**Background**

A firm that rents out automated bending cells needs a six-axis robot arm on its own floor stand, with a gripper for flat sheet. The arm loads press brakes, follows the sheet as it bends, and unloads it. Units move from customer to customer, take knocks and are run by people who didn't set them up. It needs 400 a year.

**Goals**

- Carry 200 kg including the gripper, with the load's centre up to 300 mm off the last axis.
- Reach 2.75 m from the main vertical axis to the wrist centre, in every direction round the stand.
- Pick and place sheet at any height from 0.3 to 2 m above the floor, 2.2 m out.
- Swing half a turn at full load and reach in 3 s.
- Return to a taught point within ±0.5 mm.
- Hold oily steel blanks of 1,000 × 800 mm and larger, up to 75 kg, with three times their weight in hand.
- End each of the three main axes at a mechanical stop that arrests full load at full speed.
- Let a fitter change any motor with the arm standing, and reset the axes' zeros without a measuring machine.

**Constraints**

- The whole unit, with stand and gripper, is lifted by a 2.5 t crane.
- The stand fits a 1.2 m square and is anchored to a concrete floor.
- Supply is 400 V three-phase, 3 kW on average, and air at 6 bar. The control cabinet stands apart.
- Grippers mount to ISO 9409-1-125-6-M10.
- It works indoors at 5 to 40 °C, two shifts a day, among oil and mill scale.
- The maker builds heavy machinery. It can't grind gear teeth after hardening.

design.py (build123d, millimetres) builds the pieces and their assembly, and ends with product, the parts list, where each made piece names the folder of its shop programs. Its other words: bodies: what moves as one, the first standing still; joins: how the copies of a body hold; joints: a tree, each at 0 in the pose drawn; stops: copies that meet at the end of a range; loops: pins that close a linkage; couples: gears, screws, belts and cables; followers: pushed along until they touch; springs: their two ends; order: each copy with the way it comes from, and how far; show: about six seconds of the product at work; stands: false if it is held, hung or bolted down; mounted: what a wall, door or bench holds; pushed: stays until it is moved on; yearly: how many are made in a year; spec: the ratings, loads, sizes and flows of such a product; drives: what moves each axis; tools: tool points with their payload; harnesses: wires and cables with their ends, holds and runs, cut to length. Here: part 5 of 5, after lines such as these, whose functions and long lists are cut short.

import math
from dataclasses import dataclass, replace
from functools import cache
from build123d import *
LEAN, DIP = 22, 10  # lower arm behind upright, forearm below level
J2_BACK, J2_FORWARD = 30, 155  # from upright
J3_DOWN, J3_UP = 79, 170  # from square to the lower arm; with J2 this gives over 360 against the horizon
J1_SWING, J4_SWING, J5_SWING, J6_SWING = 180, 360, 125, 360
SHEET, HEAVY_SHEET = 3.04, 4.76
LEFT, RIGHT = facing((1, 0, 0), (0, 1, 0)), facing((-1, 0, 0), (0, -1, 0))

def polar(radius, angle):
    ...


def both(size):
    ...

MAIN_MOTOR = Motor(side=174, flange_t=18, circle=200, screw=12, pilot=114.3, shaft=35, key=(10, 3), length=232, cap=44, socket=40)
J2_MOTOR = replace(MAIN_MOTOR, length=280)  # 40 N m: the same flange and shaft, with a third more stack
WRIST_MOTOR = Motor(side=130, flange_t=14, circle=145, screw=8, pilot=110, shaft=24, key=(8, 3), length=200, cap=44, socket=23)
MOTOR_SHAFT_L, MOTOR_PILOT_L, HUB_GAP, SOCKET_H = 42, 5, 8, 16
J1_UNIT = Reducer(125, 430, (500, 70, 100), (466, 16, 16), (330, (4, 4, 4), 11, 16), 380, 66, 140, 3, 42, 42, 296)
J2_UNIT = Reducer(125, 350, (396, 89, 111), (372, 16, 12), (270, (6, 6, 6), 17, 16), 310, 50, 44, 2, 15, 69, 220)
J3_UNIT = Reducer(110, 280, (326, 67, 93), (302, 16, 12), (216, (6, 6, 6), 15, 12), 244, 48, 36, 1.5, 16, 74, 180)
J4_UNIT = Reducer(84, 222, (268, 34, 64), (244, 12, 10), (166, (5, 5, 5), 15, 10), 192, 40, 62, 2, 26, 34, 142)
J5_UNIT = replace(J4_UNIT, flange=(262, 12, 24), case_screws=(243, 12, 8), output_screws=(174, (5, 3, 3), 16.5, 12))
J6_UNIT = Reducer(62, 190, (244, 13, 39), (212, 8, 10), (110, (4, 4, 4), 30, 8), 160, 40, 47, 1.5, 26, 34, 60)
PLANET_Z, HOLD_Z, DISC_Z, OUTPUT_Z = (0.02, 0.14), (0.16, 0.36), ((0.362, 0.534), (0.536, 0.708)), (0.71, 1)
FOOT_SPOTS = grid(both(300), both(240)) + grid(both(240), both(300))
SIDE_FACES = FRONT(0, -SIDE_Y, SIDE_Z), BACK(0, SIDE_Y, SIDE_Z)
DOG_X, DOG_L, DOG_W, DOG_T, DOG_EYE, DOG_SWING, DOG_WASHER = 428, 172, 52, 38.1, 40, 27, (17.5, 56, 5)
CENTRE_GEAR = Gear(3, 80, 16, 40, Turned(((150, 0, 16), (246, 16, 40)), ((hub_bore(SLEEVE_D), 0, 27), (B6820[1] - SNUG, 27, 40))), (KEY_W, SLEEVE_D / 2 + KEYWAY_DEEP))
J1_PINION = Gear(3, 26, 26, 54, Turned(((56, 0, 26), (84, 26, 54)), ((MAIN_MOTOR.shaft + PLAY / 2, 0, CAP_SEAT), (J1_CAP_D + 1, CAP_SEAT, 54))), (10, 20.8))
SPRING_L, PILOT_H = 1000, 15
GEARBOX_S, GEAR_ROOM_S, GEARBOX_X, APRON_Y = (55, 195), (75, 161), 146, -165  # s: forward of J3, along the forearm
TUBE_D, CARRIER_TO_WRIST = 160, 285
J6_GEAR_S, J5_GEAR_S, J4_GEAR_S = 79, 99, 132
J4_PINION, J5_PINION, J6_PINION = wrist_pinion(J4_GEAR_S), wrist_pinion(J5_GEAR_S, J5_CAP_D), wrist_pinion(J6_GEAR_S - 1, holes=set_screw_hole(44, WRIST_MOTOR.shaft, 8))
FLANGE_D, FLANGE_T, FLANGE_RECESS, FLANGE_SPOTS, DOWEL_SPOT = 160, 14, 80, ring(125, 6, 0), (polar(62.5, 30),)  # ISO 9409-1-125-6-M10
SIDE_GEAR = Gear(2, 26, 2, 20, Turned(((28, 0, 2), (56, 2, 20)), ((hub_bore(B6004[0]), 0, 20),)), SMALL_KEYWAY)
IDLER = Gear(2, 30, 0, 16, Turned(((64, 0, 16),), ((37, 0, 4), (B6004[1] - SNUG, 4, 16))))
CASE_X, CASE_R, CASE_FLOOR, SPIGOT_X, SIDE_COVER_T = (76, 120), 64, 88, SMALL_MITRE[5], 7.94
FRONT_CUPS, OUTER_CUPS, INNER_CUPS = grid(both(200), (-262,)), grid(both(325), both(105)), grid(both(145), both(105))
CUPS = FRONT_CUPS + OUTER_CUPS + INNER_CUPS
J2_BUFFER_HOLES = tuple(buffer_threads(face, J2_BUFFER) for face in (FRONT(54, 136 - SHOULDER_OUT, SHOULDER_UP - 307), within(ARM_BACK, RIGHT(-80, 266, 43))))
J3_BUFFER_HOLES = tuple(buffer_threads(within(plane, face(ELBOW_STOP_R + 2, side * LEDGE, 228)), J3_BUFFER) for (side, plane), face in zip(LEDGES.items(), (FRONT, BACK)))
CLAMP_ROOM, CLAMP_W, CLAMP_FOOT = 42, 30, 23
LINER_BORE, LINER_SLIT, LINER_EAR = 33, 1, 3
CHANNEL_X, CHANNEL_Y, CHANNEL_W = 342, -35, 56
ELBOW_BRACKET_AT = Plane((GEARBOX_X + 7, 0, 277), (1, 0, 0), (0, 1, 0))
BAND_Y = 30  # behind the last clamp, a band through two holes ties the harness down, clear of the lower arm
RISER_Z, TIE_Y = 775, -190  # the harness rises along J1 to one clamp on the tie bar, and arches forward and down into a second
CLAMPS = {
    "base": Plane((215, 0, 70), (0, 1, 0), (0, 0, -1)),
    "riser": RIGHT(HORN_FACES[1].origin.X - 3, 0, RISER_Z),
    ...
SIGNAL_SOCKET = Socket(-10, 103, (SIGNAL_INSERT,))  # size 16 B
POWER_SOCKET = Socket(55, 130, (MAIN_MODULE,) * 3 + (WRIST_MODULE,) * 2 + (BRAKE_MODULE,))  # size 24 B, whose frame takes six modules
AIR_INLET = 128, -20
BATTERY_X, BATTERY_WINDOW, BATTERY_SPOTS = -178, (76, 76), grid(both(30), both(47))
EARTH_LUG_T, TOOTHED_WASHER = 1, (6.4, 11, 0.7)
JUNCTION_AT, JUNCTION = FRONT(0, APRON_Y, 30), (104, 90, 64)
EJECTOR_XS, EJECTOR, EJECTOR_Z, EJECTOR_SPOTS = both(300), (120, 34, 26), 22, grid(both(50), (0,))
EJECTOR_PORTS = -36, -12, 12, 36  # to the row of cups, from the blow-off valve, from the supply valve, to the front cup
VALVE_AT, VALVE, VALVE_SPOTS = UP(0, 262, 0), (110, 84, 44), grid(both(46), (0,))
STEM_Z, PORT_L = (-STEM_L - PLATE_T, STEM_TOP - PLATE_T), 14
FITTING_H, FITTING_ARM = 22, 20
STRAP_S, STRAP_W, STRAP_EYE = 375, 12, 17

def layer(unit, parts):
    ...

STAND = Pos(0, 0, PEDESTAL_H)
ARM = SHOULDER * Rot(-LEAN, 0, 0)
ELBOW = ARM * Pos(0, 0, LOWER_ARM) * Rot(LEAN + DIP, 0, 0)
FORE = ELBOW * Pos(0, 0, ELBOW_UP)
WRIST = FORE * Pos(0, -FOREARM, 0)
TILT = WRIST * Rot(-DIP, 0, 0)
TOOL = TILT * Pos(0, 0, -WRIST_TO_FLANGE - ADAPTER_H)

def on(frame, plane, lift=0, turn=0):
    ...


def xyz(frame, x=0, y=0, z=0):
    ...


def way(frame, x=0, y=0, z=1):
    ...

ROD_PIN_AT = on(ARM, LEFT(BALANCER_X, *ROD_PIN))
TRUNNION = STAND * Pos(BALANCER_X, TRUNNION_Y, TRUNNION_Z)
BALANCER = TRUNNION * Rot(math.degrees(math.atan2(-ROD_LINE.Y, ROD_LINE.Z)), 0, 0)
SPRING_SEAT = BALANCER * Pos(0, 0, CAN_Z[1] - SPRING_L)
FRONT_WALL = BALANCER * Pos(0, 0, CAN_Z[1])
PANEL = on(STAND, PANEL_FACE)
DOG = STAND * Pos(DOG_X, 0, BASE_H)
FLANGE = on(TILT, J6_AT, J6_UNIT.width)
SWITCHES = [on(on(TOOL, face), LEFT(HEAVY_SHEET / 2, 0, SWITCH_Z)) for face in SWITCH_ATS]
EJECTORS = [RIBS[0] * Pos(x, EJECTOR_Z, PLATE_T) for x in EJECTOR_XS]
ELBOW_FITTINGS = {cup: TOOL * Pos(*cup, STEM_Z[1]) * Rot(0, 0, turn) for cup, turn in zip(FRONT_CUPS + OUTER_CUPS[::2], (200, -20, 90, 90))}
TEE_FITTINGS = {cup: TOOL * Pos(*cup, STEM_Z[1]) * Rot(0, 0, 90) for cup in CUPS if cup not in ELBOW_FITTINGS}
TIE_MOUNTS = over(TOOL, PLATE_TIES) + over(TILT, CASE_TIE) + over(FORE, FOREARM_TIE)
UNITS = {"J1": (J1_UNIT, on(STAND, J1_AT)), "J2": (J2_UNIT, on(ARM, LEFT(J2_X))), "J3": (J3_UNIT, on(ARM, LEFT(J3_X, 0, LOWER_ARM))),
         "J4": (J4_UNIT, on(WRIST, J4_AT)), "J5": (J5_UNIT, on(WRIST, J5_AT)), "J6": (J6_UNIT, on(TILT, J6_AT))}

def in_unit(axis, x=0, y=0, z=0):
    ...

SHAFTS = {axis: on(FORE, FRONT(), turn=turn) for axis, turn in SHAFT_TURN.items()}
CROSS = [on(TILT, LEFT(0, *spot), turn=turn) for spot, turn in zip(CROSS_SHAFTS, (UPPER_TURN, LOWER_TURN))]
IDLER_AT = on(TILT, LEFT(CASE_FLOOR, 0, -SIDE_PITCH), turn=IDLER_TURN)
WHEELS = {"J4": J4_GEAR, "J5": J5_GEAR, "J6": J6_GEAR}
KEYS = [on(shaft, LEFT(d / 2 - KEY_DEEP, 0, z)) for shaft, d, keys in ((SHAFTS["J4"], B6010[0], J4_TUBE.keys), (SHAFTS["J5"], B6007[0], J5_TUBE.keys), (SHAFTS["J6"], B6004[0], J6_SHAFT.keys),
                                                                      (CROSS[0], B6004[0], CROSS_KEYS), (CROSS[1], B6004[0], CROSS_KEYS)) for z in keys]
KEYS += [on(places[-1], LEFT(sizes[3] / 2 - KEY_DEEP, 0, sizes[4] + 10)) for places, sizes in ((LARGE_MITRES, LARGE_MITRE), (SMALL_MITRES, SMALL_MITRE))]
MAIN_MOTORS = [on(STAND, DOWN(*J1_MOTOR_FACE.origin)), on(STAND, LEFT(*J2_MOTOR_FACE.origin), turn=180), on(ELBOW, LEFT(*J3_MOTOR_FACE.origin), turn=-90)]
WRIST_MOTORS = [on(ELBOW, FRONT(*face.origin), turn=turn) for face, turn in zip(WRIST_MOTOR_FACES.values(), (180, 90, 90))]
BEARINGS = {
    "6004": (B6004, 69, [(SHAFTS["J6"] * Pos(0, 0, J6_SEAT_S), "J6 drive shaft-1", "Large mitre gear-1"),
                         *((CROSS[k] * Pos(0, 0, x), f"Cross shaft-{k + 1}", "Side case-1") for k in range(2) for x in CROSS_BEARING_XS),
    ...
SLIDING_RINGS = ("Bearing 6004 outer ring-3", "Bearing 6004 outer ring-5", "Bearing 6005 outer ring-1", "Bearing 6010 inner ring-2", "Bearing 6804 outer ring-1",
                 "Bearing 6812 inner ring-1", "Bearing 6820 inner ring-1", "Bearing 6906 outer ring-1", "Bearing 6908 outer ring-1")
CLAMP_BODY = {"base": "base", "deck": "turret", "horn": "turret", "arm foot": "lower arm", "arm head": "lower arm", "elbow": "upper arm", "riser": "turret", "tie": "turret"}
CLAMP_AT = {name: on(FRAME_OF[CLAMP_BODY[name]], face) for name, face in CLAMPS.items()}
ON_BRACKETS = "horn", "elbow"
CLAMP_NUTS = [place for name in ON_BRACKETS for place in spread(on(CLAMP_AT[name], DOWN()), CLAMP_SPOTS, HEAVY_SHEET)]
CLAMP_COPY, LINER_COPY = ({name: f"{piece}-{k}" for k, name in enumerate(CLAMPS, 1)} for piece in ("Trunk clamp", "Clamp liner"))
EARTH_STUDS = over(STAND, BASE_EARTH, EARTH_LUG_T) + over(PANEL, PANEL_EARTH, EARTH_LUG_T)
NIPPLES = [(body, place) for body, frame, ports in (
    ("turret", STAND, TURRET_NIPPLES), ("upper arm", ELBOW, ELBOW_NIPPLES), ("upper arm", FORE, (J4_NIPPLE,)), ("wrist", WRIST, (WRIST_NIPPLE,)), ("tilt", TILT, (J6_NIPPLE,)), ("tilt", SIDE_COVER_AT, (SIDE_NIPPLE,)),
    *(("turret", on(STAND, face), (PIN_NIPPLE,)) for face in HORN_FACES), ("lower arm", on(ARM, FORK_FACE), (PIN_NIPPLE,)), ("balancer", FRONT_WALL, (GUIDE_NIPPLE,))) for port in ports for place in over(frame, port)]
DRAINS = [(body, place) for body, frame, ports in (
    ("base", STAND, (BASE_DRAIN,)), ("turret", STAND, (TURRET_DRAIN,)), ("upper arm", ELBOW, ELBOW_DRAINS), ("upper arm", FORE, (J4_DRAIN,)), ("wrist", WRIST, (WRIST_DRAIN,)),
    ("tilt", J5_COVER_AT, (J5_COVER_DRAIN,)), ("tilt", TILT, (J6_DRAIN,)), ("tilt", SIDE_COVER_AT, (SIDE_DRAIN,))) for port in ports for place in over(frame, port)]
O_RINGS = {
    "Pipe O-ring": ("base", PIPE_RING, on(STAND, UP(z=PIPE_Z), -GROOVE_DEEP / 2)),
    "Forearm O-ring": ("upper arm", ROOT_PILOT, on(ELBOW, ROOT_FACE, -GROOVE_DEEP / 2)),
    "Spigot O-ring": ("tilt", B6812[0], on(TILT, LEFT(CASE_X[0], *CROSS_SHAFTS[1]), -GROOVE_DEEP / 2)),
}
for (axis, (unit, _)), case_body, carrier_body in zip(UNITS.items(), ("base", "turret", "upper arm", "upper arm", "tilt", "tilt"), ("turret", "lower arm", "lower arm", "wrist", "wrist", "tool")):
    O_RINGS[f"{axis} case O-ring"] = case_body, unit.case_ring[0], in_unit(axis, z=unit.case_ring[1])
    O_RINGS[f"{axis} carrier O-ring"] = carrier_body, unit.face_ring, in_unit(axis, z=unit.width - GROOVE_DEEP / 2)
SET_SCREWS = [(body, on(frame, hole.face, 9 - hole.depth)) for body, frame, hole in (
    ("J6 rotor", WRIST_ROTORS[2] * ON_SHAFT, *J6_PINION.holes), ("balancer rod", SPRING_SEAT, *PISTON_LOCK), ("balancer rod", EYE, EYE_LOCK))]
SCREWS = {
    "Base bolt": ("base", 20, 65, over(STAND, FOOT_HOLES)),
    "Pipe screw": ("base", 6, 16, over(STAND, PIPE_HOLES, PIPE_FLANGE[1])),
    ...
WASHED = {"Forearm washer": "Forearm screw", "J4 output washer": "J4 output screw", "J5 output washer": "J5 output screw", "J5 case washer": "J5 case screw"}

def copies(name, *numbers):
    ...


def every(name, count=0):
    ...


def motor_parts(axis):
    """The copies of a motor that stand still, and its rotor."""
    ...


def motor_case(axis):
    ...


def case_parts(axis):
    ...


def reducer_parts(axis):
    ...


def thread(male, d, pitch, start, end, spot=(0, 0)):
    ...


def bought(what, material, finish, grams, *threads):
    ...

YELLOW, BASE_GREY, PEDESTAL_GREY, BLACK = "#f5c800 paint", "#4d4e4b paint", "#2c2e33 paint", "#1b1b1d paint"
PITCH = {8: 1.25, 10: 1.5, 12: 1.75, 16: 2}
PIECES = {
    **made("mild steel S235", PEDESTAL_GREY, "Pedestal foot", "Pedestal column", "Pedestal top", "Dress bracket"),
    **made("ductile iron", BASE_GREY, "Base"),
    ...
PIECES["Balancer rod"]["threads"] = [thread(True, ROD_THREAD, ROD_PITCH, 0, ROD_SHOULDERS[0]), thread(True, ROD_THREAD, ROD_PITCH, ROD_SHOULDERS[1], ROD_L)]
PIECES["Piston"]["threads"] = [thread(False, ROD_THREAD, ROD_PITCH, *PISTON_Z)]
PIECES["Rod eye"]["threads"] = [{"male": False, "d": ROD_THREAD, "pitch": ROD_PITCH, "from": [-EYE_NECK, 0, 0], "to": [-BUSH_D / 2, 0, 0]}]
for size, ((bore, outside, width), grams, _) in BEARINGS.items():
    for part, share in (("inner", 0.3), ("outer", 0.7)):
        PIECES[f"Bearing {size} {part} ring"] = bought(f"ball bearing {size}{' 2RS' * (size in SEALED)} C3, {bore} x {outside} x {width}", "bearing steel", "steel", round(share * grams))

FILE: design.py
for size, what, kilograms in (("Main", "AC servo motor 400 V, 30 N m, 5.5 kW, 4000 rpm, with shaft oil seal, 90 V brake and absolute encoder; M40 power socket U, V, W, PE, brake + and -", (5.5, 10.5, 6.5, 0.3, 4.6, 0.3, 0.2)),
                              ("Shoulder", "AC servo motor 400 V, 40 N m, 5.5 kW, 4000 rpm, with shaft oil seal, 90 V brake and absolute encoder; M40 power socket U, V, W, PE, brake + and -", (6.4, 13.2, 7.8, 0.3, 5.6, 0.3, 0.2)),
                              ("Wrist", "AC servo motor 400 V, 12 N m, 2.5 kW, 4000 rpm, with shaft oil seal, 90 V brake and absolute encoder; M23 power socket 1 U, 2 V, PE, 4 brake +, 5 brake -, 6 W", (2.8, 4, 2.8, 0.1, 2.2, 0.25, 0.15))):
    parts = (("frame", "aluminium", BLACK), ("stator", "steel", "copper"), ("rotor", "steel", "steel"), ("bearing", "steel", "steel"), ("brake", "steel", "zinc steel"),
             ("encoder", "aluminium", "green plastic"), ("cap", "PBT-GF30", "#d01c22 plastic"))
    for (part, material, finish), kg in zip(parts, kilograms):
        PIECES[f"{size} motor {part}"] = bought(what, material, finish, 1000 * kg, *[thread(False, 8, 1.25, MOTOR_SHAFT_L, MOTOR_SHAFT_L - 22)] * (part == "rotor"))
REDUCER_KG = {"J1": (36, 40, 9, 9, 2.6, 2.2, 0.2, 4), "J2": (21, 30, 7, 7, 2.4, 1.5, 0.15, 0.6), "J3": (14, 16, 3.8, 3.8, 1.4, 0.8, 0.1, 0.5),
              "J4": (8, 7, 1.6, 1.6, 0.45, 0.4, 0.06, 0.5), "J5": (5.5, 7, 1.6, 1.6, 0.45, 0.4, 0.06, 0.9), "J6": (6, 3.6, 0.8, 0.8, 0.2, 0.2, 0.04, 0.15)}
for axis, (unit, _) in UNITS.items():
    what, d = f"cycloidal reducer for {axis}, {unit.flange[0]} flange, ratio {unit.ratio + 1:.1f}", unit.output_screws[3]
    threads = [thread(False, d, PITCH[d], unit.width, layer(unit, OUTPUT_Z)[0] + 1, spot) for spot in unit.output_spots]
    for part, kg in zip(("reducer case", "carrier", "first disc", "second disc", "crankshaft", "main bearing", "lip seal", "input gear"), REDUCER_KG[axis]):
        finish = {"reducer case": BLACK, "carrier": "blackened steel", "lip seal": "black rubber"}.get(part, "steel")
        PIECES[f"{axis} {part}"] = bought(what, "rubber NBR" if part == "lip seal" else "steel", finish, 1000 * kg, *threads * (part == "carrier"))

PINION_CAPS = {"J1": "J1 pinion cap-1", "J4": "Pinion nose-1", "J5": "J5 pinion cap-1"}
BODIES = {
    "base": [],
    "turret": ["Turret-1", "J1 carrier-1", "Pipe seal-1", "Horn bracket-1", "Stop pin-2", *every("J2 buffer", 2), *every("Trunnion pin", 2), *motor_case("J1"), *motor_case("J2"), *case_parts("J2")],
    "lower arm": ["Lower arm-1", "Arm cover-1", "Rod pin-1", "J2 carrier-1", "J3 carrier-1", *every("Hub plug", 2), *every("J3 buffer", 2)],
    "upper arm": ["Elbow housing-1", "Forearm-1", "Bearing retainer-1", "Elbow stop-1", "Stop dowel-1", "Elbow bracket-1", "Junction box-1", "Dress bracket-1", "Strap-1", "Tie mount-4", "Seal shim-1", "Tube seal-1", *every("Web plug", 12), *case_parts("J3"), *case_parts("J4"),
                  *motor_case("J3"), *motor_case("J4"), *motor_case("J5"), *motor_case("J6")],
    "wrist": ["Wrist body-1", "Quill-1", "Wrist seal-1", "J4 carrier-1", "J5 carrier-1"],
    "tilt": ["Tilt housing-1", "J5 cover-1", "Side case-1", "Seal sleeve-1", "Side cover-1", "Idler stud-1", "Tie mount-3", *every("Seal washer", 4), *case_parts("J5"), *case_parts("J6")],
    "tool": ["J6 carrier-1", "Tool flange-1", "Dowel-1", "Tool adapter-1", "Tool plate-1", "Valve-1", *every("Switch post", 2), *every("Vacuum switch", 2), *every("Tie mount", 2), *every("Tool rib", 2), *every("Ejector", 2),
             *every("Cup stem", len(CUPS)), *every("Stem nut", len(CUPS)), *every("Cup", len(CUPS)), *every("Elbow fitting", len(ELBOW_FITTINGS)), *every("Tee fitting", len(TEE_FITTINGS))],
    "balancer": ["Balancer can-1", "Can lid-1", "Front wall-1", *every("Rod bush", 2), "Rod wiper-1", "Outer spring-1", "Inner spring-1", *every("Trunnion bush", 2)],
    "balancer rod": ["Balancer rod-1", "Piston-1", "Rod eye-1", "Eye bush-1"],
    "stop dog": ["Stop dog-1"],
    "J1 input": ["J1 input gear-1", "Centre gear-1"],
    "J4 input": ["J4 input gear-1", "J4 drive tube-1", "J4 gear-1", "J4 support ring-1", "Key-1"],
    "J5 input": ["J5 input gear-1", "Large mitre gear-2", "Large shim-2", "Key-8"],
    "J6 input": ["J6 input gear-1", "Small mitre gear-4", "Small shim-4", "Key-9"],
    "J5 tube": ["J5 drive tube-1", "J5 gear-1", "Large mitre gear-1", "Large shim-1", "J5 support ring-1", "Key-2", "Needle bearing-1"],
    "J6 shaft": ["J6 drive shaft-1", "J6 gear-1", "Small mitre gear-1", "Small shim-1", "J6 support ring-1", "Key-3"],
    "upper cross shaft": ["Cross shaft-1", "Side gear-1", "Small mitre gear-2", *copies("Small shim", 2, 5), *copies("Key", 4, 5)],
    "lower cross shaft": ["Cross shaft-2", "Side gear-2", "Small mitre gear-3", *copies("Small shim", 3, 6), *copies("Key", 6, 7)],
    "idler": ["Idler gear-1"],
    "J6 shaft by J5": ["Thrust washer-1"],
    "J5 rotor by J4": copies("Wrist motor bearing", 3, 4),
    "J6 rotor by J4": ["Wrist motor bearing-5"],
    "J6 rotor by J5": ["Wrist motor bearing-6"],
    **{f"{axis} rotor": [motor_parts(axis)[1], f"{axis} input gear-1" if axis in ("J2", "J3") else f"{axis} pinion-1"] for axis in UNITS},
    **{f"{axis} crank {k}": [f"{axis} crankshaft-{k}"] for axis in UNITS for k in (1, 2, 3)},
    **{f"{axis} {which} disc": [f"{axis} {which} disc-1"] for axis in UNITS for which in ("first", "second")},
}
JOINS = [
    ["Pedestal foot-1", "Pedestal column-1", "weld"], ["Pedestal column-1", "Pedestal top-1", "weld"],  # MIG fillet welds all round
    ["Strap-1", "Forearm-1", "tie"],
    ["Cable mouth-1", "Cable pipe-1", "snap"], ["Cable mouth-2", "Cable pipe-1", "snap"],
    *([a, b, "press"] for a, b in (
        ("Centre gear-1", "J1 input gear-1"), ("Pipe seal-1", "Turret-1"), ("Wrist seal-1", "Wrist body-1"), ("Idler stud-1", "Side case-1"), ("Dowel-1", "Tool adapter-1"),
        ("Trunnion bush-1", "Balancer can-1"), ("Trunnion bush-2", "Balancer can-1"), ("Rod bush-1", "Front wall-1"), ("Rod bush-2", "Front wall-1"), ("Rod wiper-1", "Front wall-1"), ("Eye bush-1", "Rod eye-1"),
        ("J4 gear-1", "J4 drive tube-1"), ("Tube seal-1", "Forearm-1"), ("Pinion nose-1", "J4 pinion-1"), ("Seal sleeve-1", "Side case-1"), ("Quill-1", "Wrist body-1"),
        ("Stop pin-1", "Base-1"), ("Stop pin-2", "Turret-1"), ("Needle bearing-1", "J5 drive tube-1"), ("Stop dowel-1", "Elbow stop-1"),
        ("Large mitre gear-1", "J5 drive tube-1"), ("Large mitre gear-2", "J5 input gear-1"), ("Small mitre gear-1", "J6 drive shaft-1"), ("Small mitre gear-4", "J6 input gear-1"),
        ("Small mitre gear-2", "Cross shaft-1"), ("Small mitre gear-3", "Cross shaft-2"), ("Side gear-1", "Cross shaft-1"), ("Side gear-2", "Cross shaft-2"))),
]
for name, (body, *_) in SCREWS.items():
    BODIES[body] += every(name)
for name, screw in WASHED.items():
    BODIES[SCREWS[screw][0]] += every(name)
for axis, cap in PINION_CAPS.items():
    BODIES[f"{axis} rotor"].append(cap)
for name, (body, *_) in O_RINGS.items():
    BODIES[body].append(f"{name}-1")
for k, name in enumerate(ON_BRACKETS, 1):
    BODIES[CLAMP_BODY[name]] += copies("Clamp nut", 2 * k - 1, 2 * k)
for name, body in CLAMP_BODY.items():
    BODIES[body] += CLAMP_COPY[name], LINER_COPY[name]
for name, ports in (("Grease nipple", NIPPLES), ("Drain plug", DRAINS), ("Set screw", SET_SCREWS)):
    for k, (body, _) in enumerate(ports, 1):
        BODIES[body].append(f"{name}-{k}")
for size, (_, _, fitted) in BEARINGS.items():
    for k, (_, *seats) in enumerate(fitted, 1):
        for part, seat in zip(("inner", "outer"), seats):
            copy = f"Bearing {size} {part} ring-{k}"
            next((members for members in BODIES.values() if seat in members), BODIES["base"]).append(copy)
            JOINS += [[copy, seat, "press"]] * (copy not in SLIDING_RINGS)


def hinge(name, parent, place, moves=None, **more):
    """A hinge about the z axis of a place."""
    return {"name": name, "type": "hinge", "on": parent, "moves": moves or name, "at": xyz(place), "axis": way(place), **more}


def couple(follows, drive, ratio, follower, driver, **more):
    return {"follows": follows, "drive": drive, "ratio": ratio, "between": [follower, driver], **more}


# The ranges are the controller's. The stops of J1, J2 and J3 stand 2, 3 and 2 degrees past them.
# The flange has the whole range of J5; with this wide tool on, the cell's program stops about 15 degrees short of its ends.
JOINTS = [
    hinge("J1", "base", in_unit("J1", z=J1_UNIT.width / 2), "turret", range=[-J1_SWING - 90, J1_SWING - 90]),
    hinge("J2", "turret", in_unit("J2", z=J2_UNIT.width / 2), "lower arm", range=[LEAN - J2_BACK, LEAN + J2_FORWARD]),
    hinge("J3", "lower arm", in_unit("J3", z=J3_UNIT.width / 2), "upper arm", range=[-J3_UP - LEAN - DIP, J3_DOWN - LEAN - DIP]),
    hinge("J4", "upper arm", in_unit("J4", z=J4_UNIT.width / 2), "wrist", range=both(J4_SWING)),
    hinge("J5", "wrist", on(WRIST, LEFT()), "tilt", range=[-J5_SWING - 90 + DIP, J5_SWING - 90 + DIP]),
    hinge("J6", "tilt", in_unit("J6", z=J6_UNIT.width / 2), "tool", range=both(J6_SWING)),
    hinge("balancer", "turret", on(TRUNNION, LEFT())),
    hinge("stop dog", "base", DOG * Pos(0, 0, DOG_T / 2), range=both(DOG_SWING)),
    {"name": "balancer rod", "type": "slide", "on": "balancer", "moves": "balancer rod", "at": xyz(FRONT_WALL), "axis": way(BALANCER), "range": [-22, 420]},
    hinge("J1 input", "turret", in_unit("J1", z=J1_UNIT.width)),
    hinge("J4 input", "upper arm", SHAFTS["J4"] * Pos(0, 0, GEARBOX_S[1])),
    hinge("J5 input", "wrist", in_unit("J5", z=J5_UNIT.width / 2)),
    hinge("J6 input", "tilt", in_unit("J6")),
    hinge("J5 tube", "wrist", SHAFTS["J5"] * Pos(0, 0, J4_GEAR_S)),
    hinge("J6 shaft by J5", "wrist", SHAFTS["J6"] * Pos(0, 0, J5_GEAR_S)),
    hinge("J6 shaft", "J6 shaft by J5", SHAFTS["J6"] * Pos(0, 0, J5_GEAR_S)),
    hinge("upper cross shaft", "tilt", CROSS[0] * Pos(0, 0, CASE_X[0])),
    hinge("lower cross shaft", "tilt", CROSS[1] * Pos(0, 0, CASE_X[0])),
    hinge("idler", "tilt", IDLER_AT),
    hinge("J5 rotor by J4", "upper arm", WRIST_MOTORS[1]),
    hinge("J6 rotor by J4", "upper arm", WRIST_MOTORS[2]),
    hinge("J6 rotor by J5", "J6 rotor by J4", WRIST_MOTORS[2]),
    *(hinge(f"{axis} rotor", parent, place) for axis, parent, place in zip(UNITS, ("turret", "turret", "upper arm", "upper arm", "J5 rotor by J4", "J6 rotor by J5"), MAIN_MOTORS + WRIST_MOTORS)),
]
COUPLES = [
    couple("J1 rotor", "J1 input", CENTRE_GEAR.teeth / J1_PINION.teeth, "J1 pinion-1", "Centre gear-1"),
    couple("J5 tube", "J5 input", -1, "Large mitre gear-1", "Large mitre gear-2"),
    couple("lower cross shaft", "J6 input", -1, "Small mitre gear-3", "Small mitre gear-4"),
    couple("idler", "lower cross shaft", -SIDE_GEAR.teeth / IDLER.teeth, "Idler gear-1", "Side gear-2"),
    couple("upper cross shaft", "idler", -IDLER.teeth / SIDE_GEAR.teeth, "Side gear-1", "Idler gear-1"),
    couple("J6 shaft", "upper cross shaft", 1, "Small mitre gear-1", "Small mitre gear-2"),
    couple("J6 shaft by J5", "J5", 1, "Small mitre gear-1", "Small mitre gear-2"),
    *(couple(rotor, shaft, -WHEELS[rotor[:2]].teeth / J4_PINION.teeth, f"{rotor[:2]} pinion-1", f"{rotor[:2]} gear-1") for rotor, shaft in (
        ("J4 rotor", "J4 input"), ("J5 rotor", "J5 tube"), ("J5 rotor by J4", "J4"), ("J6 rotor", "J6 shaft"), ("J6 rotor by J4", "J4"), ("J6 rotor by J5", "J6 shaft by J5"))),
]
# Inside each reducer: the link of its carrier, 1 if that is the link that moves, its input, and the input's turns for one of the joint
for axis, link, sense, feed, ratio in (("J1", "turret", 1, "J1 input", J1_UNIT.ratio), ("J2", "lower arm", 1, "J2 rotor", J2_UNIT.ratio + 1), ("J3", "lower arm", -1, "J3 rotor", J3_UNIT.ratio + 1),
                                       ("J4", "wrist", 1, "J4 input", J4_UNIT.ratio + 1), ("J5", "wrist", -1, "J5 input", J5_UNIT.ratio), ("J6", "tool", 1, "J6 input", J6_UNIT.ratio + 1)):
    unit = UNITS[axis][0]
    if axis == "J5":
        COUPLES.append(couple(feed, "J5 crank 1", -unit.planet / unit.sun, "J5 input gear-1", "J5 crankshaft-1", unit=True))
    else:
        COUPLES.append(couple(feed, axis, sense * ratio, f"{axis} input gear-1", f"{axis} carrier-1", unit=True))
    for k, spot in enumerate(unit.cranks, 1):
        JOINTS.append(hinge(f"{axis} crank {k}", link, in_unit(axis, *spot, unit.width / 2)))
        driver = (axis, -unit.pins, f"{axis} carrier-1") if sense > 0 else (f"{axis} first disc", -1, f"{axis} first disc-1")
        COUPLES.append(couple(f"{axis} crank {k}", *driver[:2], f"{axis} crankshaft-{k}", driver[2], unit=True))
    for which, side in (("first", 1), ("second", -1)):
        JOINTS.append(hinge(f"{axis} {which} disc", f"{axis} crank 1", in_unit(axis, unit.cranks[0][0] + side * unit.throw, 0, unit.width / 2), range=both(360 * unit.pins)))
        driver = (f"{axis} crank 1", -1, f"{axis} crankshaft-1") if sense > 0 else (axis, -unit.pins, f"{axis} reducer case-1")
        COUPLES.append(couple(f"{axis} {which} disc", *driver[:2], f"{axis} {which} disc-1", driver[2], unit=True))


def put(names, frame=None, x=0, y=0, z=0):
    """A step of the order: the copies come from so far away, in the frame's axes."""
    names = [names] if isinstance(names, str) else names
    return {"put": names, **({"from": way(frame, x, y, z), "travel": round(math.hypot(x, y, z))} if frame else {})}


def along_own_axes(names, places, travel):
    """One step for all the copies that come from the same side."""
    sides = {}
    for name, place in zip(names, places):
        sides.setdefault(tuple(way(place)), []).append(name)
    return [{"put": group, "from": side, "travel": travel} for side, group in sides.items()]

def fasten(*names):
    return [step for name in names for step in along_own_axes(every(name), SCREWS[name][3], SCREWS[name][2] + 2)]


def fasten_round(name, lift, outward, *onward, rise=1):
    """Screws or washers that are brought in from outside their pattern, each from its own side, before they go down their holes; a rise under 1 flattens that way."""
    places, steps = SCREWS[WASHED.get(name, name)][3], []
    middle = Edge.make_three_point_arc(*(place.position for place in places[:3])).arc_center
    for copy, place in zip(every(name), places):
        x, y, z = place.position - middle
        moves = Vector(way(place)) * lift, Vector(x, y, rise * z).normalized() * outward, *onward
        steps.append({"put": [copy], "path": [[round(v, 3) for v in move] for move in moves]})
    return steps


def bearing(size, *numbers):
    return [f"Bearing {size} {part} ring-{k}" for k in numbers for part in ("inner", "outer")]


def key(k):
    return put(f"Key-{k}", KEYS[k - 1], z=8)


def set_screw(k):
    return put(f"Set screw-{k}", SET_SCREWS[k - 1][1], z=14)


def reducer_steps(axis):
    """A reducer gets one O-ring stretched over its pilot, and one laid in its output face."""
    return [put(reducer_parts(axis)), {"put": [f"{axis} case O-ring-1"], "in_place": "opened"}, put(f"{axis} carrier O-ring-1", in_unit(axis), z=10)]


def motor_steps(axis, travel):
    """The motor gets its O-ring and its pinion on the bench, and goes into its seat."""
    place, (fixed, rotor) = (MAIN_MOTORS + WRIST_MOTORS)[int(axis[1]) - 1], motor_parts(axis)
    pinion = [put(f"{axis} pinion-1", place, z=40)] * (axis not in ("J2", "J3")) + [set_screw(1)] * (axis == "J6")
    if axis in PINION_CAPS:
        pinion += [put(PINION_CAPS[axis], place, z=30), *fasten(f"{axis} draw bolt")] + [put(bearing("6804", 1), place, z=10)] * (axis == "J4")
    return [{"group": f"{axis} motor", "steps": [put([*fixed, rotor]), put(f"Motor O-ring-{axis[1]}", place, z=50), *pinion]}, put(f"@{axis} motor", place, z=-travel)]


def clamp_steps(*names):
    return [step for name in names for step in (put(LINER_COPY[name], CLAMP_AT[name], z=20), put(CLAMP_COPY[name], CLAMP_AT[name], z=48), *fasten(f"{name.capitalize()} clamp screw"))]


ROBOT_ORDER = [
    put("Base-1"), put("Stop pin-1", STAND, z=60), put("Stop dog-1", STAND, z=50), put("Dog washer-1", STAND, z=10), *fasten("Dog screw"),
    put("Pipe O-ring-1", STAND, z=120), put("Cable pipe-1", STAND, z=120), *fasten("Pipe screw"),
    {"group": "J1 reducer", "steps": reducer_steps("J1")}, put("@J1 reducer", STAND, z=220), *fasten("J1 case screw"),
    put("Centre gear-1", STAND, z=90), put(bearing("6820", 1), STAND, z=60),
    {"group": "turret", "steps": [put("Turret-1"), put("Stop pin-2", STAND, z=-60)]},
    put("@turret", STAND, z=120), *fasten("J1 output screw"), put("Pipe seal-1", STAND, z=30), put("Cable mouth-1", STAND, z=70), put("Cable mouth-2", STAND, z=-70),
    *motor_steps("J1", 80), *fasten("J1 motor screw"),
    *along_own_axes(every("J2 buffer", 2), [on(STAND, holes.face) for holes in J2_BUFFER_HOLES], 10), *fasten("J2 buffer screw"),
    {"group": "J2 reducer", "steps": reducer_steps("J2")}, put("@J2 reducer", STAND, x=140), *fasten("J2 case screw"),
    *motor_steps("J2", 80), *fasten("J2 motor screw", "J2 draw bolt"),
    put("Lower arm-1", STAND, x=100), *fasten("J2 output screw"),
    *along_own_axes(every("J3 buffer", 2), [on(ARM, holes.face) for holes in J3_BUFFER_HOLES], 10), *fasten("J3 buffer screw"),
    {"group": "wrist", "steps": [
        put("Wrist body-1"),
        {"group": "inner drives", "steps": [
            put("J5 drive tube-1"), put("Needle bearing-1", FORE, y=160),
            put("J5 support ring-1", FORE, y=-50),
            # The bearing is pressed into the quill by its outer ring, and then onto the tube by its inner ring
            {"group": "quill", "steps": [put("Quill-1"), put(bearing("6007", 1), FORE, y=-20)]}, put("@quill", FORE, y=-250),
            put("Large shim-1", FORE, y=-40), key(2), put("Large mitre gear-1", FORE, y=-40),
            {"group": "J6 shaft", "steps": [put("J6 drive shaft-1"), put("J6 support ring-1", FORE, y=-40), put(bearing("6004", 1), FORE, y=-40)]}, put("@J6 shaft", FORE, y=-1220),
            put("Small shim-1", FORE, y=-30), {"put": ["Key-3"], "path": [[8 * v for v in way(KEYS[2])], [40 * v for v in way(SHAFTS["J6"])]]}, put("Small mitre gear-1", FORE, y=-30)]},
        put("@inner drives", FORE, y=300), put(bearing("6812", 1), WRIST, x=30), put("Wrist seal-1", WRIST, x=20),
        put("Tilt housing-1", TILT, z=-280),
        {"group": "J5 reducer", "steps": [*reducer_steps("J5"), put(bearing("6908", 1), WRIST, x=50), put("Large shim-2", WRIST, x=40), key(8), put("Large mitre gear-2", WRIST, x=40)]}, put("@J5 reducer", WRIST, x=-130),
        *fasten_round("J5 output washer", 4, 75, (200, 0, 0), rise=0.25), *fasten_round("J5 output screw", 64, 75, (200, 0, 0), rise=0.25),
        put("J5 cover-1", TILT, x=-30), put(every("J5 case washer"), TILT, x=-20), *fasten("J5 case screw"),
        {"group": "side case", "steps": [
            put("Side case-1"), put("Tie mount-3", TILT, y=20), *fasten("Case tie screw"),
            put("Seal sleeve-1", TILT, x=-50), put("Idler stud-1", TILT, x=50), put(bearing("6004", 2, 4), TILT, x=-20), put(every("Cross shaft", 2), TILT, x=110),
            put(copies("Small shim", 5, 6), TILT, x=50), put(bearing("6004", 3, 5), TILT, x=50),
            put(copies("Small shim", 2, 3), TILT, x=-30), *(key(k) for k in (4, 5, 6, 7)), put(copies("Small mitre gear", 2, 3), TILT, x=-30), put(every("Side gear", 2), TILT, x=40),
            {"group": "idler", "steps": [put("Idler gear-1"), put(bearing("6004", 6), TILT, x=20)]}, put("@idler", TILT, x=40)]},
        put("Spigot O-ring-1", TILT, x=60), put("@side case", TILT, x=120), put(every("Seal washer", 4), TILT, x=40), *fasten("Side case screw"),
        put("Side cover-1", TILT, x=20), *fasten("Side cover screw"),  # on a film of flange sealant, which isn't drawn
        {"group": "J6 reducer", "steps": [*reducer_steps("J6"), put(bearing("6005", 1), TILT, z=-20), put("Small shim-4", TILT, z=30), key(9), put("Small mitre gear-4", TILT, z=30)]}, put("@J6 reducer", TILT, z=-70), *fasten("J6 case screw"),
        put("Tool flange-1", TILT, z=-20), *fasten("Flange screw")]},
    {"group": "forearm", "steps": [
        put("Forearm-1"), put("Tie mount-4", FORE, z=-80), *fasten("Forearm tie screw"), put(every("Web plug", 6), FORE, y=40), put(every("Web plug", 12)[6:], FORE, y=-110), put(bearing("6010", 2), FORE, y=-110),
        put("J4 drive tube-1", FORE, y=760), put("J4 support ring-1", FORE, y=70), put(bearing("6010", 1), FORE, y=70), put("Bearing retainer-1", FORE, y=50), *fasten("Retainer screw"),
        # The wheels are nested on the bench, where a sleeve through the J4 wheel's bore backs the inner rings.
        # A split plate between the J4 and J5 wheels then presses the set onto the tube, which stands on its front end.
        {"group": "wheels", "steps": [
            put("J4 gear-1"), put(bearing("6909", 2), FORE, y=40), put(bearing("6909", 1), FORE, y=40), put("J5 gear-1", FORE, y=40), put(bearing("6906", 2), FORE, y=20),
            {"group": "J6 gear", "steps": [put("J6 gear-1"), put("Thrust washer-1", FORE, y=-20), put(bearing("6906", 1), FORE, y=20)]}, put("@J6 gear", FORE, y=20)]},
        key(1), put("@wheels", FORE, y=60), put("Seal shim-1", FORE, y=-100), put("Tube seal-1", FORE, y=-100),
        {"group": "J4 reducer", "steps": reducer_steps("J4")}, put("@J4 reducer", FORE, y=-80), *fasten("J4 case screw")]},
    {"group": "upper arm", "steps": [
        put("Elbow housing-1"), put("Forearm O-ring-1", FORE, y=-10), put("@forearm", FORE, y=-160), *fasten_round("Forearm washer", 4, 120), *fasten_round("Forearm screw", 47, 120),
        put("@wrist", FORE, y=-960), *fasten_round("J4 output washer", 4, 120), *fasten_round("J4 output screw", 52, 120),
        *motor_steps("J4", 120), *motor_steps("J5", 80), *motor_steps("J6", 60), *fasten("Wrist motor screw"),
        {"group": "J3 reducer", "steps": reducer_steps("J3")}, put("@J3 reducer", ELBOW, x=100), *fasten("J3 case screw"), *motor_steps("J3", 220), *fasten("J3 motor screw", "J3 draw bolt"),
        {"group": "elbow stop", "steps": [put("Elbow stop-1"), put("Stop dowel-1", ELBOW, x=-30)]},
        put("@elbow stop", ELBOW, x=30), put("Elbow bracket-1", ELBOW, x=60), *fasten("Elbow stop screw", "Elbow bracket screw"),
        put("Junction box-1", ELBOW, y=-30), put("Dress bracket-1", ELBOW, z=30), *fasten("Junction screw", "Dress bracket screw")]},
    put("@upper arm", ARM, x=-60), *fasten("J3 output screw"),
    put(every("Hub plug", 2), ARM, x=120),
    put("Horn bracket-1", STAND, x=20), *fasten("Horn bracket screw"),
    *clamp_steps(*CLAMPS), *along_own_axes(every("Clamp nut", 4), CLAMP_NUTS, 9),
    {"group": "balancer", "steps": [
        put("Balancer can-1"), put("Trunnion bush-1", BALANCER, x=50), put("Trunnion bush-2", BALANCER, x=-50),
        {"group": "piston", "steps": [put("Piston-1"), put("Balancer rod-1", BALANCER, z=70), set_screw(2)]}, put("@piston", BALANCER, z=1100),
        put("Outer spring-1", BALANCER, z=1150), put("Inner spring-1", BALANCER, z=1150),
        {"group": "front wall", "steps": [put("Front wall-1"), put("Rod bush-1", BALANCER, z=60), put("Rod bush-2", BALANCER, z=-60), put(f"Grease nipple-{len(NIPPLES)}", BALANCER, z=20)]}, put("@front wall", BALANCER, z=640), *fasten("Front wall screw"), put("Rod wiper-1", BALANCER, z=110),
        {"group": "eye", "steps": [put("Rod eye-1"), put("Eye bush-1", BALANCER, x=70)]}, put("@eye", BALANCER, z=70), set_screw(3)]},
    {"put": ["@balancer"], "path": [list(-130 * Vector(way(BALANCER))), [0, 0, 280], [0, 1000, 0]]},
    put("Trunnion pin-1", STAND, x=100), put("Trunnion pin-2", STAND, x=-100), put("Rod pin-1", STAND, x=170), *fasten("Trunnion screw", "Rod pin screw"),
    put("Can lid-1", BALANCER, z=-20), *fasten("Can lid screw"),
    *along_own_axes(every("Grease nipple", len(NIPPLES) - 1), [place for _, place in NIPPLES], 320), *along_own_axes(every("Drain plug", len(DRAINS)), [place for _, place in DRAINS], 12),
    put("Arm cover-1", ARM, x=20), *fasten("Arm cover screw"),
    {"group": "panel", "steps": [
        put("Connector panel-1"), put(["Panel socket-1", "Power socket-1", "Battery box-1", "Air inlet-1"], PANEL, z=50), *fasten("Socket screw"), put("Air inlet nut-1", PANEL, z=-25),
        put(every("Spacer", 4), PANEL, z=-10), put("Backup board-1", PANEL, z=-20), put("Toothed washer-2", PANEL, z=-10), *fasten("Board screw", "Panel earth screw")]},
    put("Toothed washer-1", STAND, z=-80), *fasten("Base earth screw"), put("@panel", PANEL, z=60), *fasten("Panel screw"),
    put(every("Cell", 4), PANEL, z=70), put("Battery lid-1", PANEL, z=10), *fasten("Battery lid screw"),
    *along_own_axes(every("Base cover", 2), [on(STAND, face) for face in SIDE_FACES], 10), *fasten("Base cover screw"),
]
ORDER = [
    put("Pedestal foot-1"), put("Pedestal column-1", STAND, z=100), put("Pedestal top-1", STAND, z=100),
    {"group": "robot", "steps": ROBOT_ORDER}, put("@robot", STAND, z=100),
    *({"put": [copy], "path": [[0, 0, 75], [0, math.copysign(400, y), 0]]} for copy, (_, y) in zip(every("Base bolt"), FOOT_SPOTS)),
    {"put": ["Strap-1"], "in_place": "tied"},
    {"group": "adapter", "steps": [put("Tool adapter-1"), put("Dowel-1", TOOL, z=20)]}, put("@adapter", TOOL, z=-30), *fasten("Adapter screw"),
    {"group": "vacuum tool", "steps": [
        put("Tool plate-1"), put(every("Tool rib", 2), TOOL, z=20), *fasten("Rib screw"), put(every("Ejector", 2), TOOL, y=-20), *fasten("Ejector screw"),
        put(["Valve-1", *every("Switch post", 2), *every("Tie mount", 2)], TOOL, z=20), *fasten("Valve screw", "Plate tie screw"), *along_own_axes(every("Vacuum switch", 2), SWITCHES, 20), *fasten("Switch screw"),
        put(every("Cup stem", len(CUPS)), TOOL, z=-40), put(every("Stem nut", len(CUPS)), TOOL, z=30), put(every("Cup", len(CUPS)), TOOL, z=-15),
        put(every("Elbow fitting", len(ELBOW_FITTINGS)) + every("Tee fitting", len(TEE_FITTINGS)), TOOL, z=15)]},
    put("@vacuum tool", TOOL, z=-160), *fasten("Tool plate screw"),
]


# ================================================================== wiring
# The controller stands in a cabinet of its own, where the stop button opens the contactors of all six drives and the brakes fall in.
# Rails, through the power socket:  3 x 400 V from the six-axis servo amplifier, at 1.9 and 1.8 N m/A: 16 A to J1 and J3 and 21 A to J2 (peak 40 each), 6.7 A (peak 16) to each of J4 to J6;
#                                   90 V, 0.4 A from the amplifier's brake outputs to each brake. One cable a motor carries phases, earth and brake.
# through the signal socket:        5 V, 0.3 A and a serial pair from the axis card to each encoder, in one screened cable a motor;
#                                   24 V, 0.7 A, four outputs for the valves and two inputs for the vacuum switches, in the tool cable.
# from the cells in the base:       6 V, 0.3 mA to each encoder, by way of the backup board.
# Air at 6 bar runs from the inlet to the junction box and on to the valves. For each half of the tool, one (RO1, RO3) feeds the ejector,
# and one (RO2, RO4) blows into the cups behind the check valve, which lets the sheet go. The arm lifts only when both switches (RI1, RI2) report vacuum.
def end(copy, by, frame, at, out, **more):
    return {"on": copy, "by": by, "at": xyz(frame, *at), "out": way(frame, *out), **more}


def breakout(frame, at, along, **more):
    return {"at": xyz(frame, *at), "along": way(frame, *along), **more}


def tied(mount, d):
    return breakout(TIE_MOUNTS[mount - 1], (0, 0, 10 + d / 2), (0, 1, 0), tie=f"Tie mount-{mount}")


def via(frame, *points):
    return [xyz(frame, *point) for point in points]


def hose(start, finish, colour, d=8):
    return {"kind": f"PU hose {d}x{d * 5 / 8:g} {colour}", "d": d, "from": start, "to": finish}


def sleeved(*run):
    return {"via": list(run), "cover": "grey sleeve"}


# The contacts of the standard six-pole M40 and M23 servo plugs that take U, V, W, the earth, and the brake's plus and minus
POWER_PINS = {40: ("U", "V", "W", "PE", "+", "-"), 23: ("1", "2", "6", "PE", "4", "5")}
# The contacts of the power socket: U, V, W and earth of J1 to J3 on 1 to 12 (40 A modules) and of J4 to J6 on 13 to 24 (16 A modules), the brakes on 25 to 36 (10 A module)
POWER_CONTACTS = [(*range(4 * k + 1, 4 * k + 5), 25 + 2 * k, 26 + 2 * k) for k in range(len(UNITS))]
# Those of the signal socket: the encoders on 1 to 36, the tool on 37 to 44; the rest are spare
ENCODER_CONTACTS = [range(6 * k + 1, 6 * k + 7) for k in range(len(UNITS))]
MOTOR_ENDS, MOTOR_CABLES, LOOSE_CORES = {}, [], []
for k, (axis, place) in enumerate(zip(UNITS, MAIN_MOTORS + WRIST_MOTORS)):
    motor, size, d, amps = (WRIST_MOTOR, 1.5, 12, 6.7) if k > 2 else (J2_MOTOR, 6, 15, 21) if axis == "J2" else (MAIN_MOTOR, 6, 15, 16)
    parts, mouth = motor_parts(axis)[0], motor.side / 2 + SOCKET_H
    angled = {"J5": ((0, 2, -1), (0, 1, 0)), "J6": ((0, 2, -1), (0, 1, 0)), "J4": ((-1, 2, 0), (0, 1, 0))}.get(axis)
    for n, (what, copy, plug, z) in enumerate((("power", parts[0], f"M{motor.socket} 6", -0.72 * motor.length), ("encoder", parts[4], "M12 8", -motor.length - motor.cap / 2))):
        MOTOR_ENDS[f"{axis} {what}"] = end(copy, plug, place, (0, mouth, z), (0, 1, 0), keyed="the length of its branch and a numbered sleeve", **({"exit": way(ELBOW, *angled[n])} if angled else {}))
    power = ("U", "black", amps), ("V", "brown", amps), ("W", "grey", amps), ("PE", "green-yellow", 0), ("BK", "red 0.75 mm2", 0.4), ("BKC", "white 0.75 mm2", 0.4)
    signal = ("5V", "red 0.34 mm2", 0.3), ("GND", "blue 0.34 mm2", 0.3), ("SD", "green", 0.02), ("XSD", "yellow", 0.02), ("6V", "pink", 0.001), ("0V", "grey", 0.001)
    for kind, across, start, what, cores, contacts, pins in ((f"6x{size} robot cable", d, "jackets", "power", power, POWER_CONTACTS[k], POWER_PINS[motor.socket]),
                                                             ("6x0.25 screened twisted-pair robot cable", 6.1, "signal", "encoder", signal, ENCODER_CONTACTS[k], "123456")):
        MOTOR_CABLES.append({"kind": kind, "d": across, "from": start, "to": f"{axis} {what}",
                             "cores": [[net + axis[1] * (net not in ("PE", "0V")), str(contacts[n]), pins[n], colour, current] for n, (net, colour, current) in enumerate(cores)]})
    for net, pin, _, colour, current in MOTOR_CABLES[-2]["cores"]:
        shade, _, section = colour.partition(" ")
        LOOSE_CORES.append([net, f"power.{pin}", f"jackets.{pin}", f"{section or f'{size} mm2'} flex 600 V {shade}", current])
# Pins 1 to 8 of an A-coded M12 plug, IEC 61076-2-101
TOOL_CORES = ("RO1", "white", 0.1), ("+24V", "brown", 0.7), ("RO2", "green", 0.1), ("RO3", "yellow", 0.1), ("RO4", "grey", 0.1), ("RI1", "pink", 0.02), ("COM", "blue", 0.7), ("RI2", "red", 0.02)


def tool_cable(start, finish, first_pin, colour="black"):
    return {"kind": f"8x0.25 robot cable {colour}", "d": 6.5, "from": start, "to": finish,
            "cores": [[net, str(first_pin + k), str(k + 1), shade, amps] for k, (net, shade, amps) in enumerate(TOOL_CORES)]}


MOTOR_BRANCHES = {"J1": ("J1 fork", 116, 155), "J2": ("J2 fork", 275, 260), "J3": ("right fork", 260, 290),
                  "J4": ("rear fork", 210, 135), "J5": ("right fork", 265, 210), "J6": ("right fork", 250, 170)}  # fork, free length to the power and the encoder plug
JUNCTION_BOX = on(ELBOW, JUNCTION_AT)
# One bundle of 35 passes J1, clamped with the joint in the middle of its range. It runs straight for 660 from the lower mouth to the riser clamp: 270 degrees of twist a metre, either way.
# The thin encoder and tool cables bear over 300. The power cables don't: from the panel to past the tie bar they are stripped of their jackets, and their cores, which bear 700, lie loose in the sleeve.
ARM_HARNESS = {
    "name": "Arm", "after": "Horn bracket-1",
    "ends": {
        **MOTOR_ENDS,
        **{name: end("Connector panel-1", f"heavy-duty {socket.poles}", PANEL, (socket.x, 0, HEAVY_SHEET - 16), (0, 0, -1), drawn=copy)
           for name, socket, copy in (("signal", SIGNAL_SOCKET, "Panel socket-1"), ("power", POWER_SOCKET, "Power socket-1"))},
        "air": end("Air inlet-1", "fitting", PANEL, (*AIR_INLET, HEAVY_SHEET - 22), (0, 0, -1)),
        "jackets": breakout(CLAMP_AT["tie"], (0, -70, CLAMP_ROOM / 2), (0, 1, 0), by="strip", body="turret"),
        "backup": {"board": "Backup board-1", "ref": "J2"},
        "box": end("Junction box-1", "M12 8", JUNCTION_BOX, (-JUNCTION[0] / 2, 0, 40), (-1, 0, 0)),
        "box air": end("Junction box-1", "fitting", JUNCTION_BOX, (-JUNCTION[0] / 2, -34, 40), (-1, 0, 0)),
    },
    "holds": {
        **{name: breakout(CLAMP_AT[name], (0, 0, (CLAMP_ROOM + LINER_SLIT) / 2), (0, 1, 0), by=LINER_COPY[name]) for name in CLAMPS},
        "motors": breakout(on(ELBOW, ELBOW_BRACKET_AT), (HEAVY_SHEET + 19, 0, BAND_Y), (0, 0, 1), tie="Elbow bracket-1"),
        "fan": breakout(STAND, (345, 10, 72), (1, 0, 0)),
        "turret fork": breakout(STAND, (-45, TIE_Y, 655), (0, 0, 1)),
        "J1 fork": breakout(STAND, (-150, -285, 575), (1, 1, 0)),
        "J2 fork": breakout(STAND, (-272, -520, 400), (0, 1, 1)),
        "rear fork": breakout(ELBOW, (60, 300, 220), (1, 0, 0)),
        "right fork": breakout(ELBOW, (-110, 310, 200), (1, 0, 0)),
        "box fork": breakout(ELBOW, (-190, -130, 90), (0, 1, 1)),
    },
    "runs": [
        ["power", 135, "fan"], ["signal", 125, "fan"], ["air", 175, "fan"], ["backup", 105, "signal"],
        sleeved("fan", 140, "base", 945, *via(STAND, (80, 0, 40), (-6, 0, 120), (-14, 0, 340), (-40, 0, 620)), "riser", 330, *via(STAND, (-45, TIE_Y / 2, RISER_Z + 110)), "tie", 71, "jackets", 50, "turret fork"),
        sleeved("turret fork", 173, "J1 fork", 340, *via(STAND, (-230, -400, 520)), "J2 fork"),
        sleeved("turret fork", 625, *via(STAND, (0, -150, 510), (70, -50, 425), (130, 90, 412)), "deck", 610, *via(STAND, (350, 205, 405), (440, 130, 425), (446, 10, 510), (470, -70, 555)), "horn"),
        sleeved("horn", 890, *via(STAND, (520, -330, 550), (490, -570, 515), (440, -680, 550), (400, -720, 660)), "arm foot"),
        sleeved("arm foot", 570, *via(ARM, *((CHANNEL_X + 23, CHANNEL_Y, z) for z in (410, 650))), "arm head"),
        sleeved("arm head", 800, *via(ARM, (520, -30, 950), (590, -110, 1090)), *via(ELBOW, (450, -140, 235)), "elbow"),
        sleeved("elbow", 232, *via(ELBOW, (225, -126, 277), (190, -112, 277), (177, -70, 277)), "motors", 325, *via(ELBOW, (150, 200, 250)), "rear fork", 180, "right fork"),
        *([fork, length, f"{axis} {what}"] for axis, (fork, *lengths) in MOTOR_BRANCHES.items() for what, length in zip(("power", "encoder"), lengths)),
        ["right fork", 550, *via(ELBOW, (-230, 220, 130), (-215, 20, 115)), "box fork"], ["box fork", 150, "box"], ["box fork", 200, "box air"],
    ],
    "wires": LOOSE_CORES + [[net, f"backup.{2 * k + n}", f"signal.{6 * k + 4 + n}", f"AWG24 {colour}", 0.001] for k in range(6) for n, net, colour in ((1, f"6V{k + 1}", "red"), (2, "0V", "black"))],
    "cables": [*MOTOR_CABLES, tool_cable("signal", "box", 37), hose("air", "box air", "black")],
}
CELL_HARNESS = {
    "name": "Cells", "after": "Backup board-1",
    "ends": {"cells": end("Battery box-1", "lead", PANEL, (BATTERY_X, 0, HEAVY_SHEET - 40), (0, 0, -1), row=way(PANEL, 0, 1, 0), pitch=3), "board": {"board": "Backup board-1", "ref": "J1"}},
    "runs": [{"via": ["cells", 110, "board"], "cover": "twisted"}],
    "wires": [["BAT", "cells.1", "board.1", "AWG24 red", 0.01], ["0V", "cells.2", "board.2", "AWG24 black", 0.01]],
}


def earth_lead(name, side, stud, out, *run):
    """As thick as the thickest phase, from its own PE terminal at one end of the power socket's frame to a ring on bare metal."""
    flank, tip = POWER_SOCKET.frame
    ends = {"socket": end("Power socket-1", "ferrule", PANEL, (POWER_SOCKET.x + flank, side * (tip - 6), -6), (1, 0, 0)), "stud": end(f"{name} screw-1", "ring M6", stud, (0, 0, -EARTH_LUG_T), out, row=way(stud))}
    return {"name": name, "after": "Base earth screw-1", "ends": ends, "runs": [["socket", *run, "stud"]], "wires": [["PE", "socket.1", "stud.1", "6 mm2 flex green-yellow", 0]]}


EARTH_LEADS = earth_lead("Base earth", -1, EARTH_STUDS[0], (1, 0, 0), 365, *via(STAND, (425, 165, 62), (385, 125, 56), (330, 105, 56))), earth_lead("Panel earth", 1, EARTH_STUDS[1], (-1, 0, 0), 108)


def coiled(x, y, z, radius, turns, start):
    """Points of a coil that runs toward +y."""
    return [(x + dx, y + 5 * k, z + dz) for k in range(round(6 * turns)) for dx, dz in [polar(radius, start - 60 * k)]]


# The tool line is coiled behind the wrist: one coil pays out as J4 and J5 turn, the other as J6 does
TOOL_LINE = {
    "name": "Tool line",
    "ends": {"box": end("Junction box-1", "M12 8", JUNCTION_BOX, (-20, 0, JUNCTION[2]), (0, 0, 1)), "box air": end("Junction box-1", "fitting", JUNCTION_BOX, (20, 0, JUNCTION[2]), (0, 0, 1)),
             "valve": end("Valve-1", "M12 8", on(TOOL, VALVE_AT), (-16, 10, VALVE[2]), (0, 0, 1)), "valve air": end("Valve-1", "fitting", on(TOOL, VALVE_AT), (14, 16, VALVE[2]), (0, 0, 1))},
    "holds": {"strap": breakout(FORE, (0, -STRAP_S, -(TUBE_D + STRAP_EYE) / 2 - 2), (0, 1, 0), by="Strap-1"), "forearm": tied(4, 16), "wrist": tied(3, 16),
              "fork": breakout(on(TOOL, VALVE_AT), (0, 10, 150), (0, 0, 1))},
    "runs": [["box", 165, "strap"], ["box air", 200, "strap"], ["valve", 70, "fork"], ["valve air", 110, "fork"],
             ["strap", 250, "forearm", 2100, *via(TILT, *coiled(175, 260, -205, 110, 1.2, 150)[::-1], (104, 150, 70)), "wrist"],
             ["wrist", 1400, *via(TILT, (120, 110, -120), *coiled(235, 130, -215, 95, 1.5, 60)), "fork"]],
    "cables": [tool_cable("box", "valve", 1, "yellow"), hose("box air", "valve air", "green")],
}


def switch_line(k, side, *run):
    """The lead of a vacuum switch, on pins 1, 3 and 4 of an M8 plug."""
    ends = {"switch": end(f"Vacuum switch-{k}", "lead", SWITCHES[k - 1], (8, -16, 16), (0, -1, 0)),
            "valve": end("Valve-1", "M8 4", on(TOOL, VALVE_AT), (side * 22, -28, VALVE[2]), (0, 0, 1), keyed="a numbered sleeve")}
    cores = [["+24V", "1", "1", "brown", 0.04], ["COM", "2", "3", "blue", 0.04], [f"RI{k}", "3", "4", "black", 0.02]]
    return {"name": f"Switch lead {k}", "ends": ends, "runs": [["switch", *run, "valve"]], "cables": [{"kind": "3x0.14 cable grey", "d": 3.5, "from": "switch", "to": "valve", "cores": cores}]}


def air_line(name, start, finish, *run, d=8, **more):
    """A hose on the tool; run: its lengths, points and holds."""
    return {"name": name, "ends": {"a": start, "b": finish}, "runs": [["a", *(xyz(TOOL, *step) if isinstance(step, tuple) else step for step in run), "b"]], "cables": [hose("a", "b", "blue", d)], **more}


def cup_port(cup, arm=1):
    kind, fittings = ("Tee", TEE_FITTINGS) if cup in TEE_FITTINGS else ("Elbow", ELBOW_FITTINGS)
    return end(f"{kind} fitting-{list(fittings).index(cup) + 1}", "fitting", fittings[cup], (arm * FITTING_ARM, 0, FITTING_H), (arm, 0, 0))


def gauge_hose(k, side, *run):
    ends = end(f"Vacuum switch-{k}", "fitting", SWITCHES[k - 1], (-8, -16, 16), (0, -1, 0)), end(f"Ejector-{k}", "fitting", EJECTORS[k - 1], (side * EJECTOR[0] / 2, 0, 13), (side, 0, 0))
    return air_line(f"Gauge hose {k}", *ends, *run, d=4, after="Switch screw-4")


HARNESSES = [ARM_HARNESS, CELL_HARNESS, *EARTH_LEADS, TOOL_LINE, switch_line(1, 1, 545, *via(TOOL, (100, -90, 70), (116, 60, 70))), switch_line(2, -1, 215, *via(TOOL, (-60, 170, 80), (-60, 215, 125))),
             gauge_hose(1, 1, 310, (-60, -200, 62)), gauge_hose(2, -1, 610, (40, 140, 60), (112, 50, 30), (116, -90, 40), (120, -185, 72), (170, -215, 40))]

for k, (half, side) in enumerate((("Right", -1), ("Left", 1))):
    row, blow, supply, front = (end(f"Ejector-{k + 1}", "fitting", EJECTORS[k], (side * x, EJECTOR[1] / 2 + 8, EJECTOR[2] / 2), (0, 1, 0)) for x in EJECTOR_PORTS)
    (inner, inner_rear), (outer, outer_rear) = INNER_CUPS[2 * k:2 * k + 2], OUTER_CUPS[2 * k:2 * k + 2]
    supply_valve, blow_valve = (end("Valve-1", "fitting", on(TOOL, VALVE_AT), (side * (VALVE[0] / 2 - 18), y, 30), (side, 0, 0)) for y in (28, 8))
    HARNESSES += [{"name": f"{half} air hoses", "ends": {"supply valve": supply_valve, "blow-off valve": blow_valve, "supply": supply, "blow-off": blow},
                   "holds": {"pair": breakout(TOOL, (side * 120, 280, 40), (1, 0, 0)), "tie": tied(k + 1, 16), "fork": breakout(TOOL, (side * 345, -90, 80), (0, 1, 0))},
                   "runs": [["supply valve", 86, "pair"], ["blow-off valve", 86, "pair"], ["pair", 485, *via(TOOL, (side * 330, 255, 55), (side * 372, 180, 68)), "tie", 150, "fork"], ["fork", 145, "supply"], ["fork", 155, "blow-off"]],
                   "cables": [hose("supply valve", "supply", "blue"), hose("blow-off valve", "blow-off", "blue")]},
                  air_line(f"{half} front hose", front, cup_port(FRONT_CUPS[k]), 200, (side * 320, -250, 90)),
                  air_line(f"{half} feed hose", row, cup_port(inner, -1), 215, (side * 215, -198, 92), (side * 155, -168, 60)),
                  air_line(f"{half} inner hose", cup_port(inner), cup_port(inner_rear, -1), 173),
                  air_line(f"{half} rear hose", cup_port(inner_rear), cup_port(outer_rear), 260, (side * 235, 168, 44)),
                  air_line(f"{half} outer hose", cup_port(outer_rear, -1), cup_port(outer), 173)]

product = {
    "name": "Six-axis press brake tending arm",
    "yearly": 400,
    "pieces": PIECES,
    "bodies": BODIES,
    "joins": JOINS,
    "joints": JOINTS,
    "couples": COUPLES,
    "followers": [{"joint": "stop dog", "between": ["Stop dog-1", "Stop pin-2"], "pushed": True}],
    "stops": [{"joint": "stop dog", "at": swing, "between": ["Stop dog-1", "Base-1"]} for swing in both(DOG_SWING)],
    "loops": [{"between": ["balancer rod", "lower arm"], "at": xyz(ROD_PIN_AT), "axis": way(ROD_PIN_AT)}],
    "springs": [{"copy": copy, "from": ["balancer rod", xyz(SPRING_SEAT, z=step)], "to": ["balancer", xyz(FRONT_WALL, z=-step)]} for copy, step in (("Outer spring-1", 0), ("Inner spring-1", PILOT_H))],
    # Rated: the motor's 30, 40 or 12 N m, times the whole ratio, less a fifth for losses. J2 shares its load with the balancer, and its peak is limited to that of a 30 N m motor.
    "drives": [{"joint": axis, "by": [motor_parts(axis)[0][1], motor_parts(axis)[1]], "rated": rated, "peak": peak, "speed": speed, "brake": True, **more} for axis, rated, peak, speed, more in (
        ("J1", 4850, 12000, 95, {}), ("J2", 7300, 13700, 90, {}), ("J3", 5300, 12200, 95, {}), ("J4", 1500, 3400, 120, {}), ("J5", 1480, 3400, 120, {"with": "J4"}), ("J6", 950, 1900, 190, {"with": "J5"}))],
    "tools": [{"on": "Tool flange-1", "at": xyz(FLANGE, z=FLANGE_T), "payload_kg": 200}],  # of the arm; the ten cups hold about 2.5 kN, three times a blank of 85 kg
    "harnesses": HARNESSES,
    "order": ORDER,
    "show": [{"move": {"J2": 42, "J3": -10, "J5": -32}, "seconds": 1.2},
             {"move": {"J2": 12, "J3": -6, "J5": -6}, "seconds": 0.8},
             {"move": {"J1": 80, "J2": 30, "J3": -18, "J5": -12, "J6": 80}, "seconds": 1.3},
             {"move": {"J2": 34, "J3": -36, "J5": -45}, "seconds": 0.9},
             {"move": {"J1": -100, "J2": 14, "J3": -22, "J4": 90, "J5": -60, "J6": -100}, "seconds": 2},
             {"move": {"J1": 0, "J2": 0, "J3": 0, "J4": 0, "J5": 0, "J6": 0}, "seconds": 1.3}],
    "stands": False,
    "mounted": ["Pedestal foot-1"],
    "spec": {"grams": 2030000, "volts": 400, "watts": 3000, "mates": [["Tool flange-1", "PCD 125"]],
             "flows": [{"of": "air", "bar": 0.8, "in": xyz(TOOL, *FRONT_CUPS[0], STEM_Z[0] - 4), "out": xyz(ELBOW_FITTINGS[FRONT_CUPS[0]], FITTING_ARM - 3, 0, FITTING_H), "bore": 5}]},
}
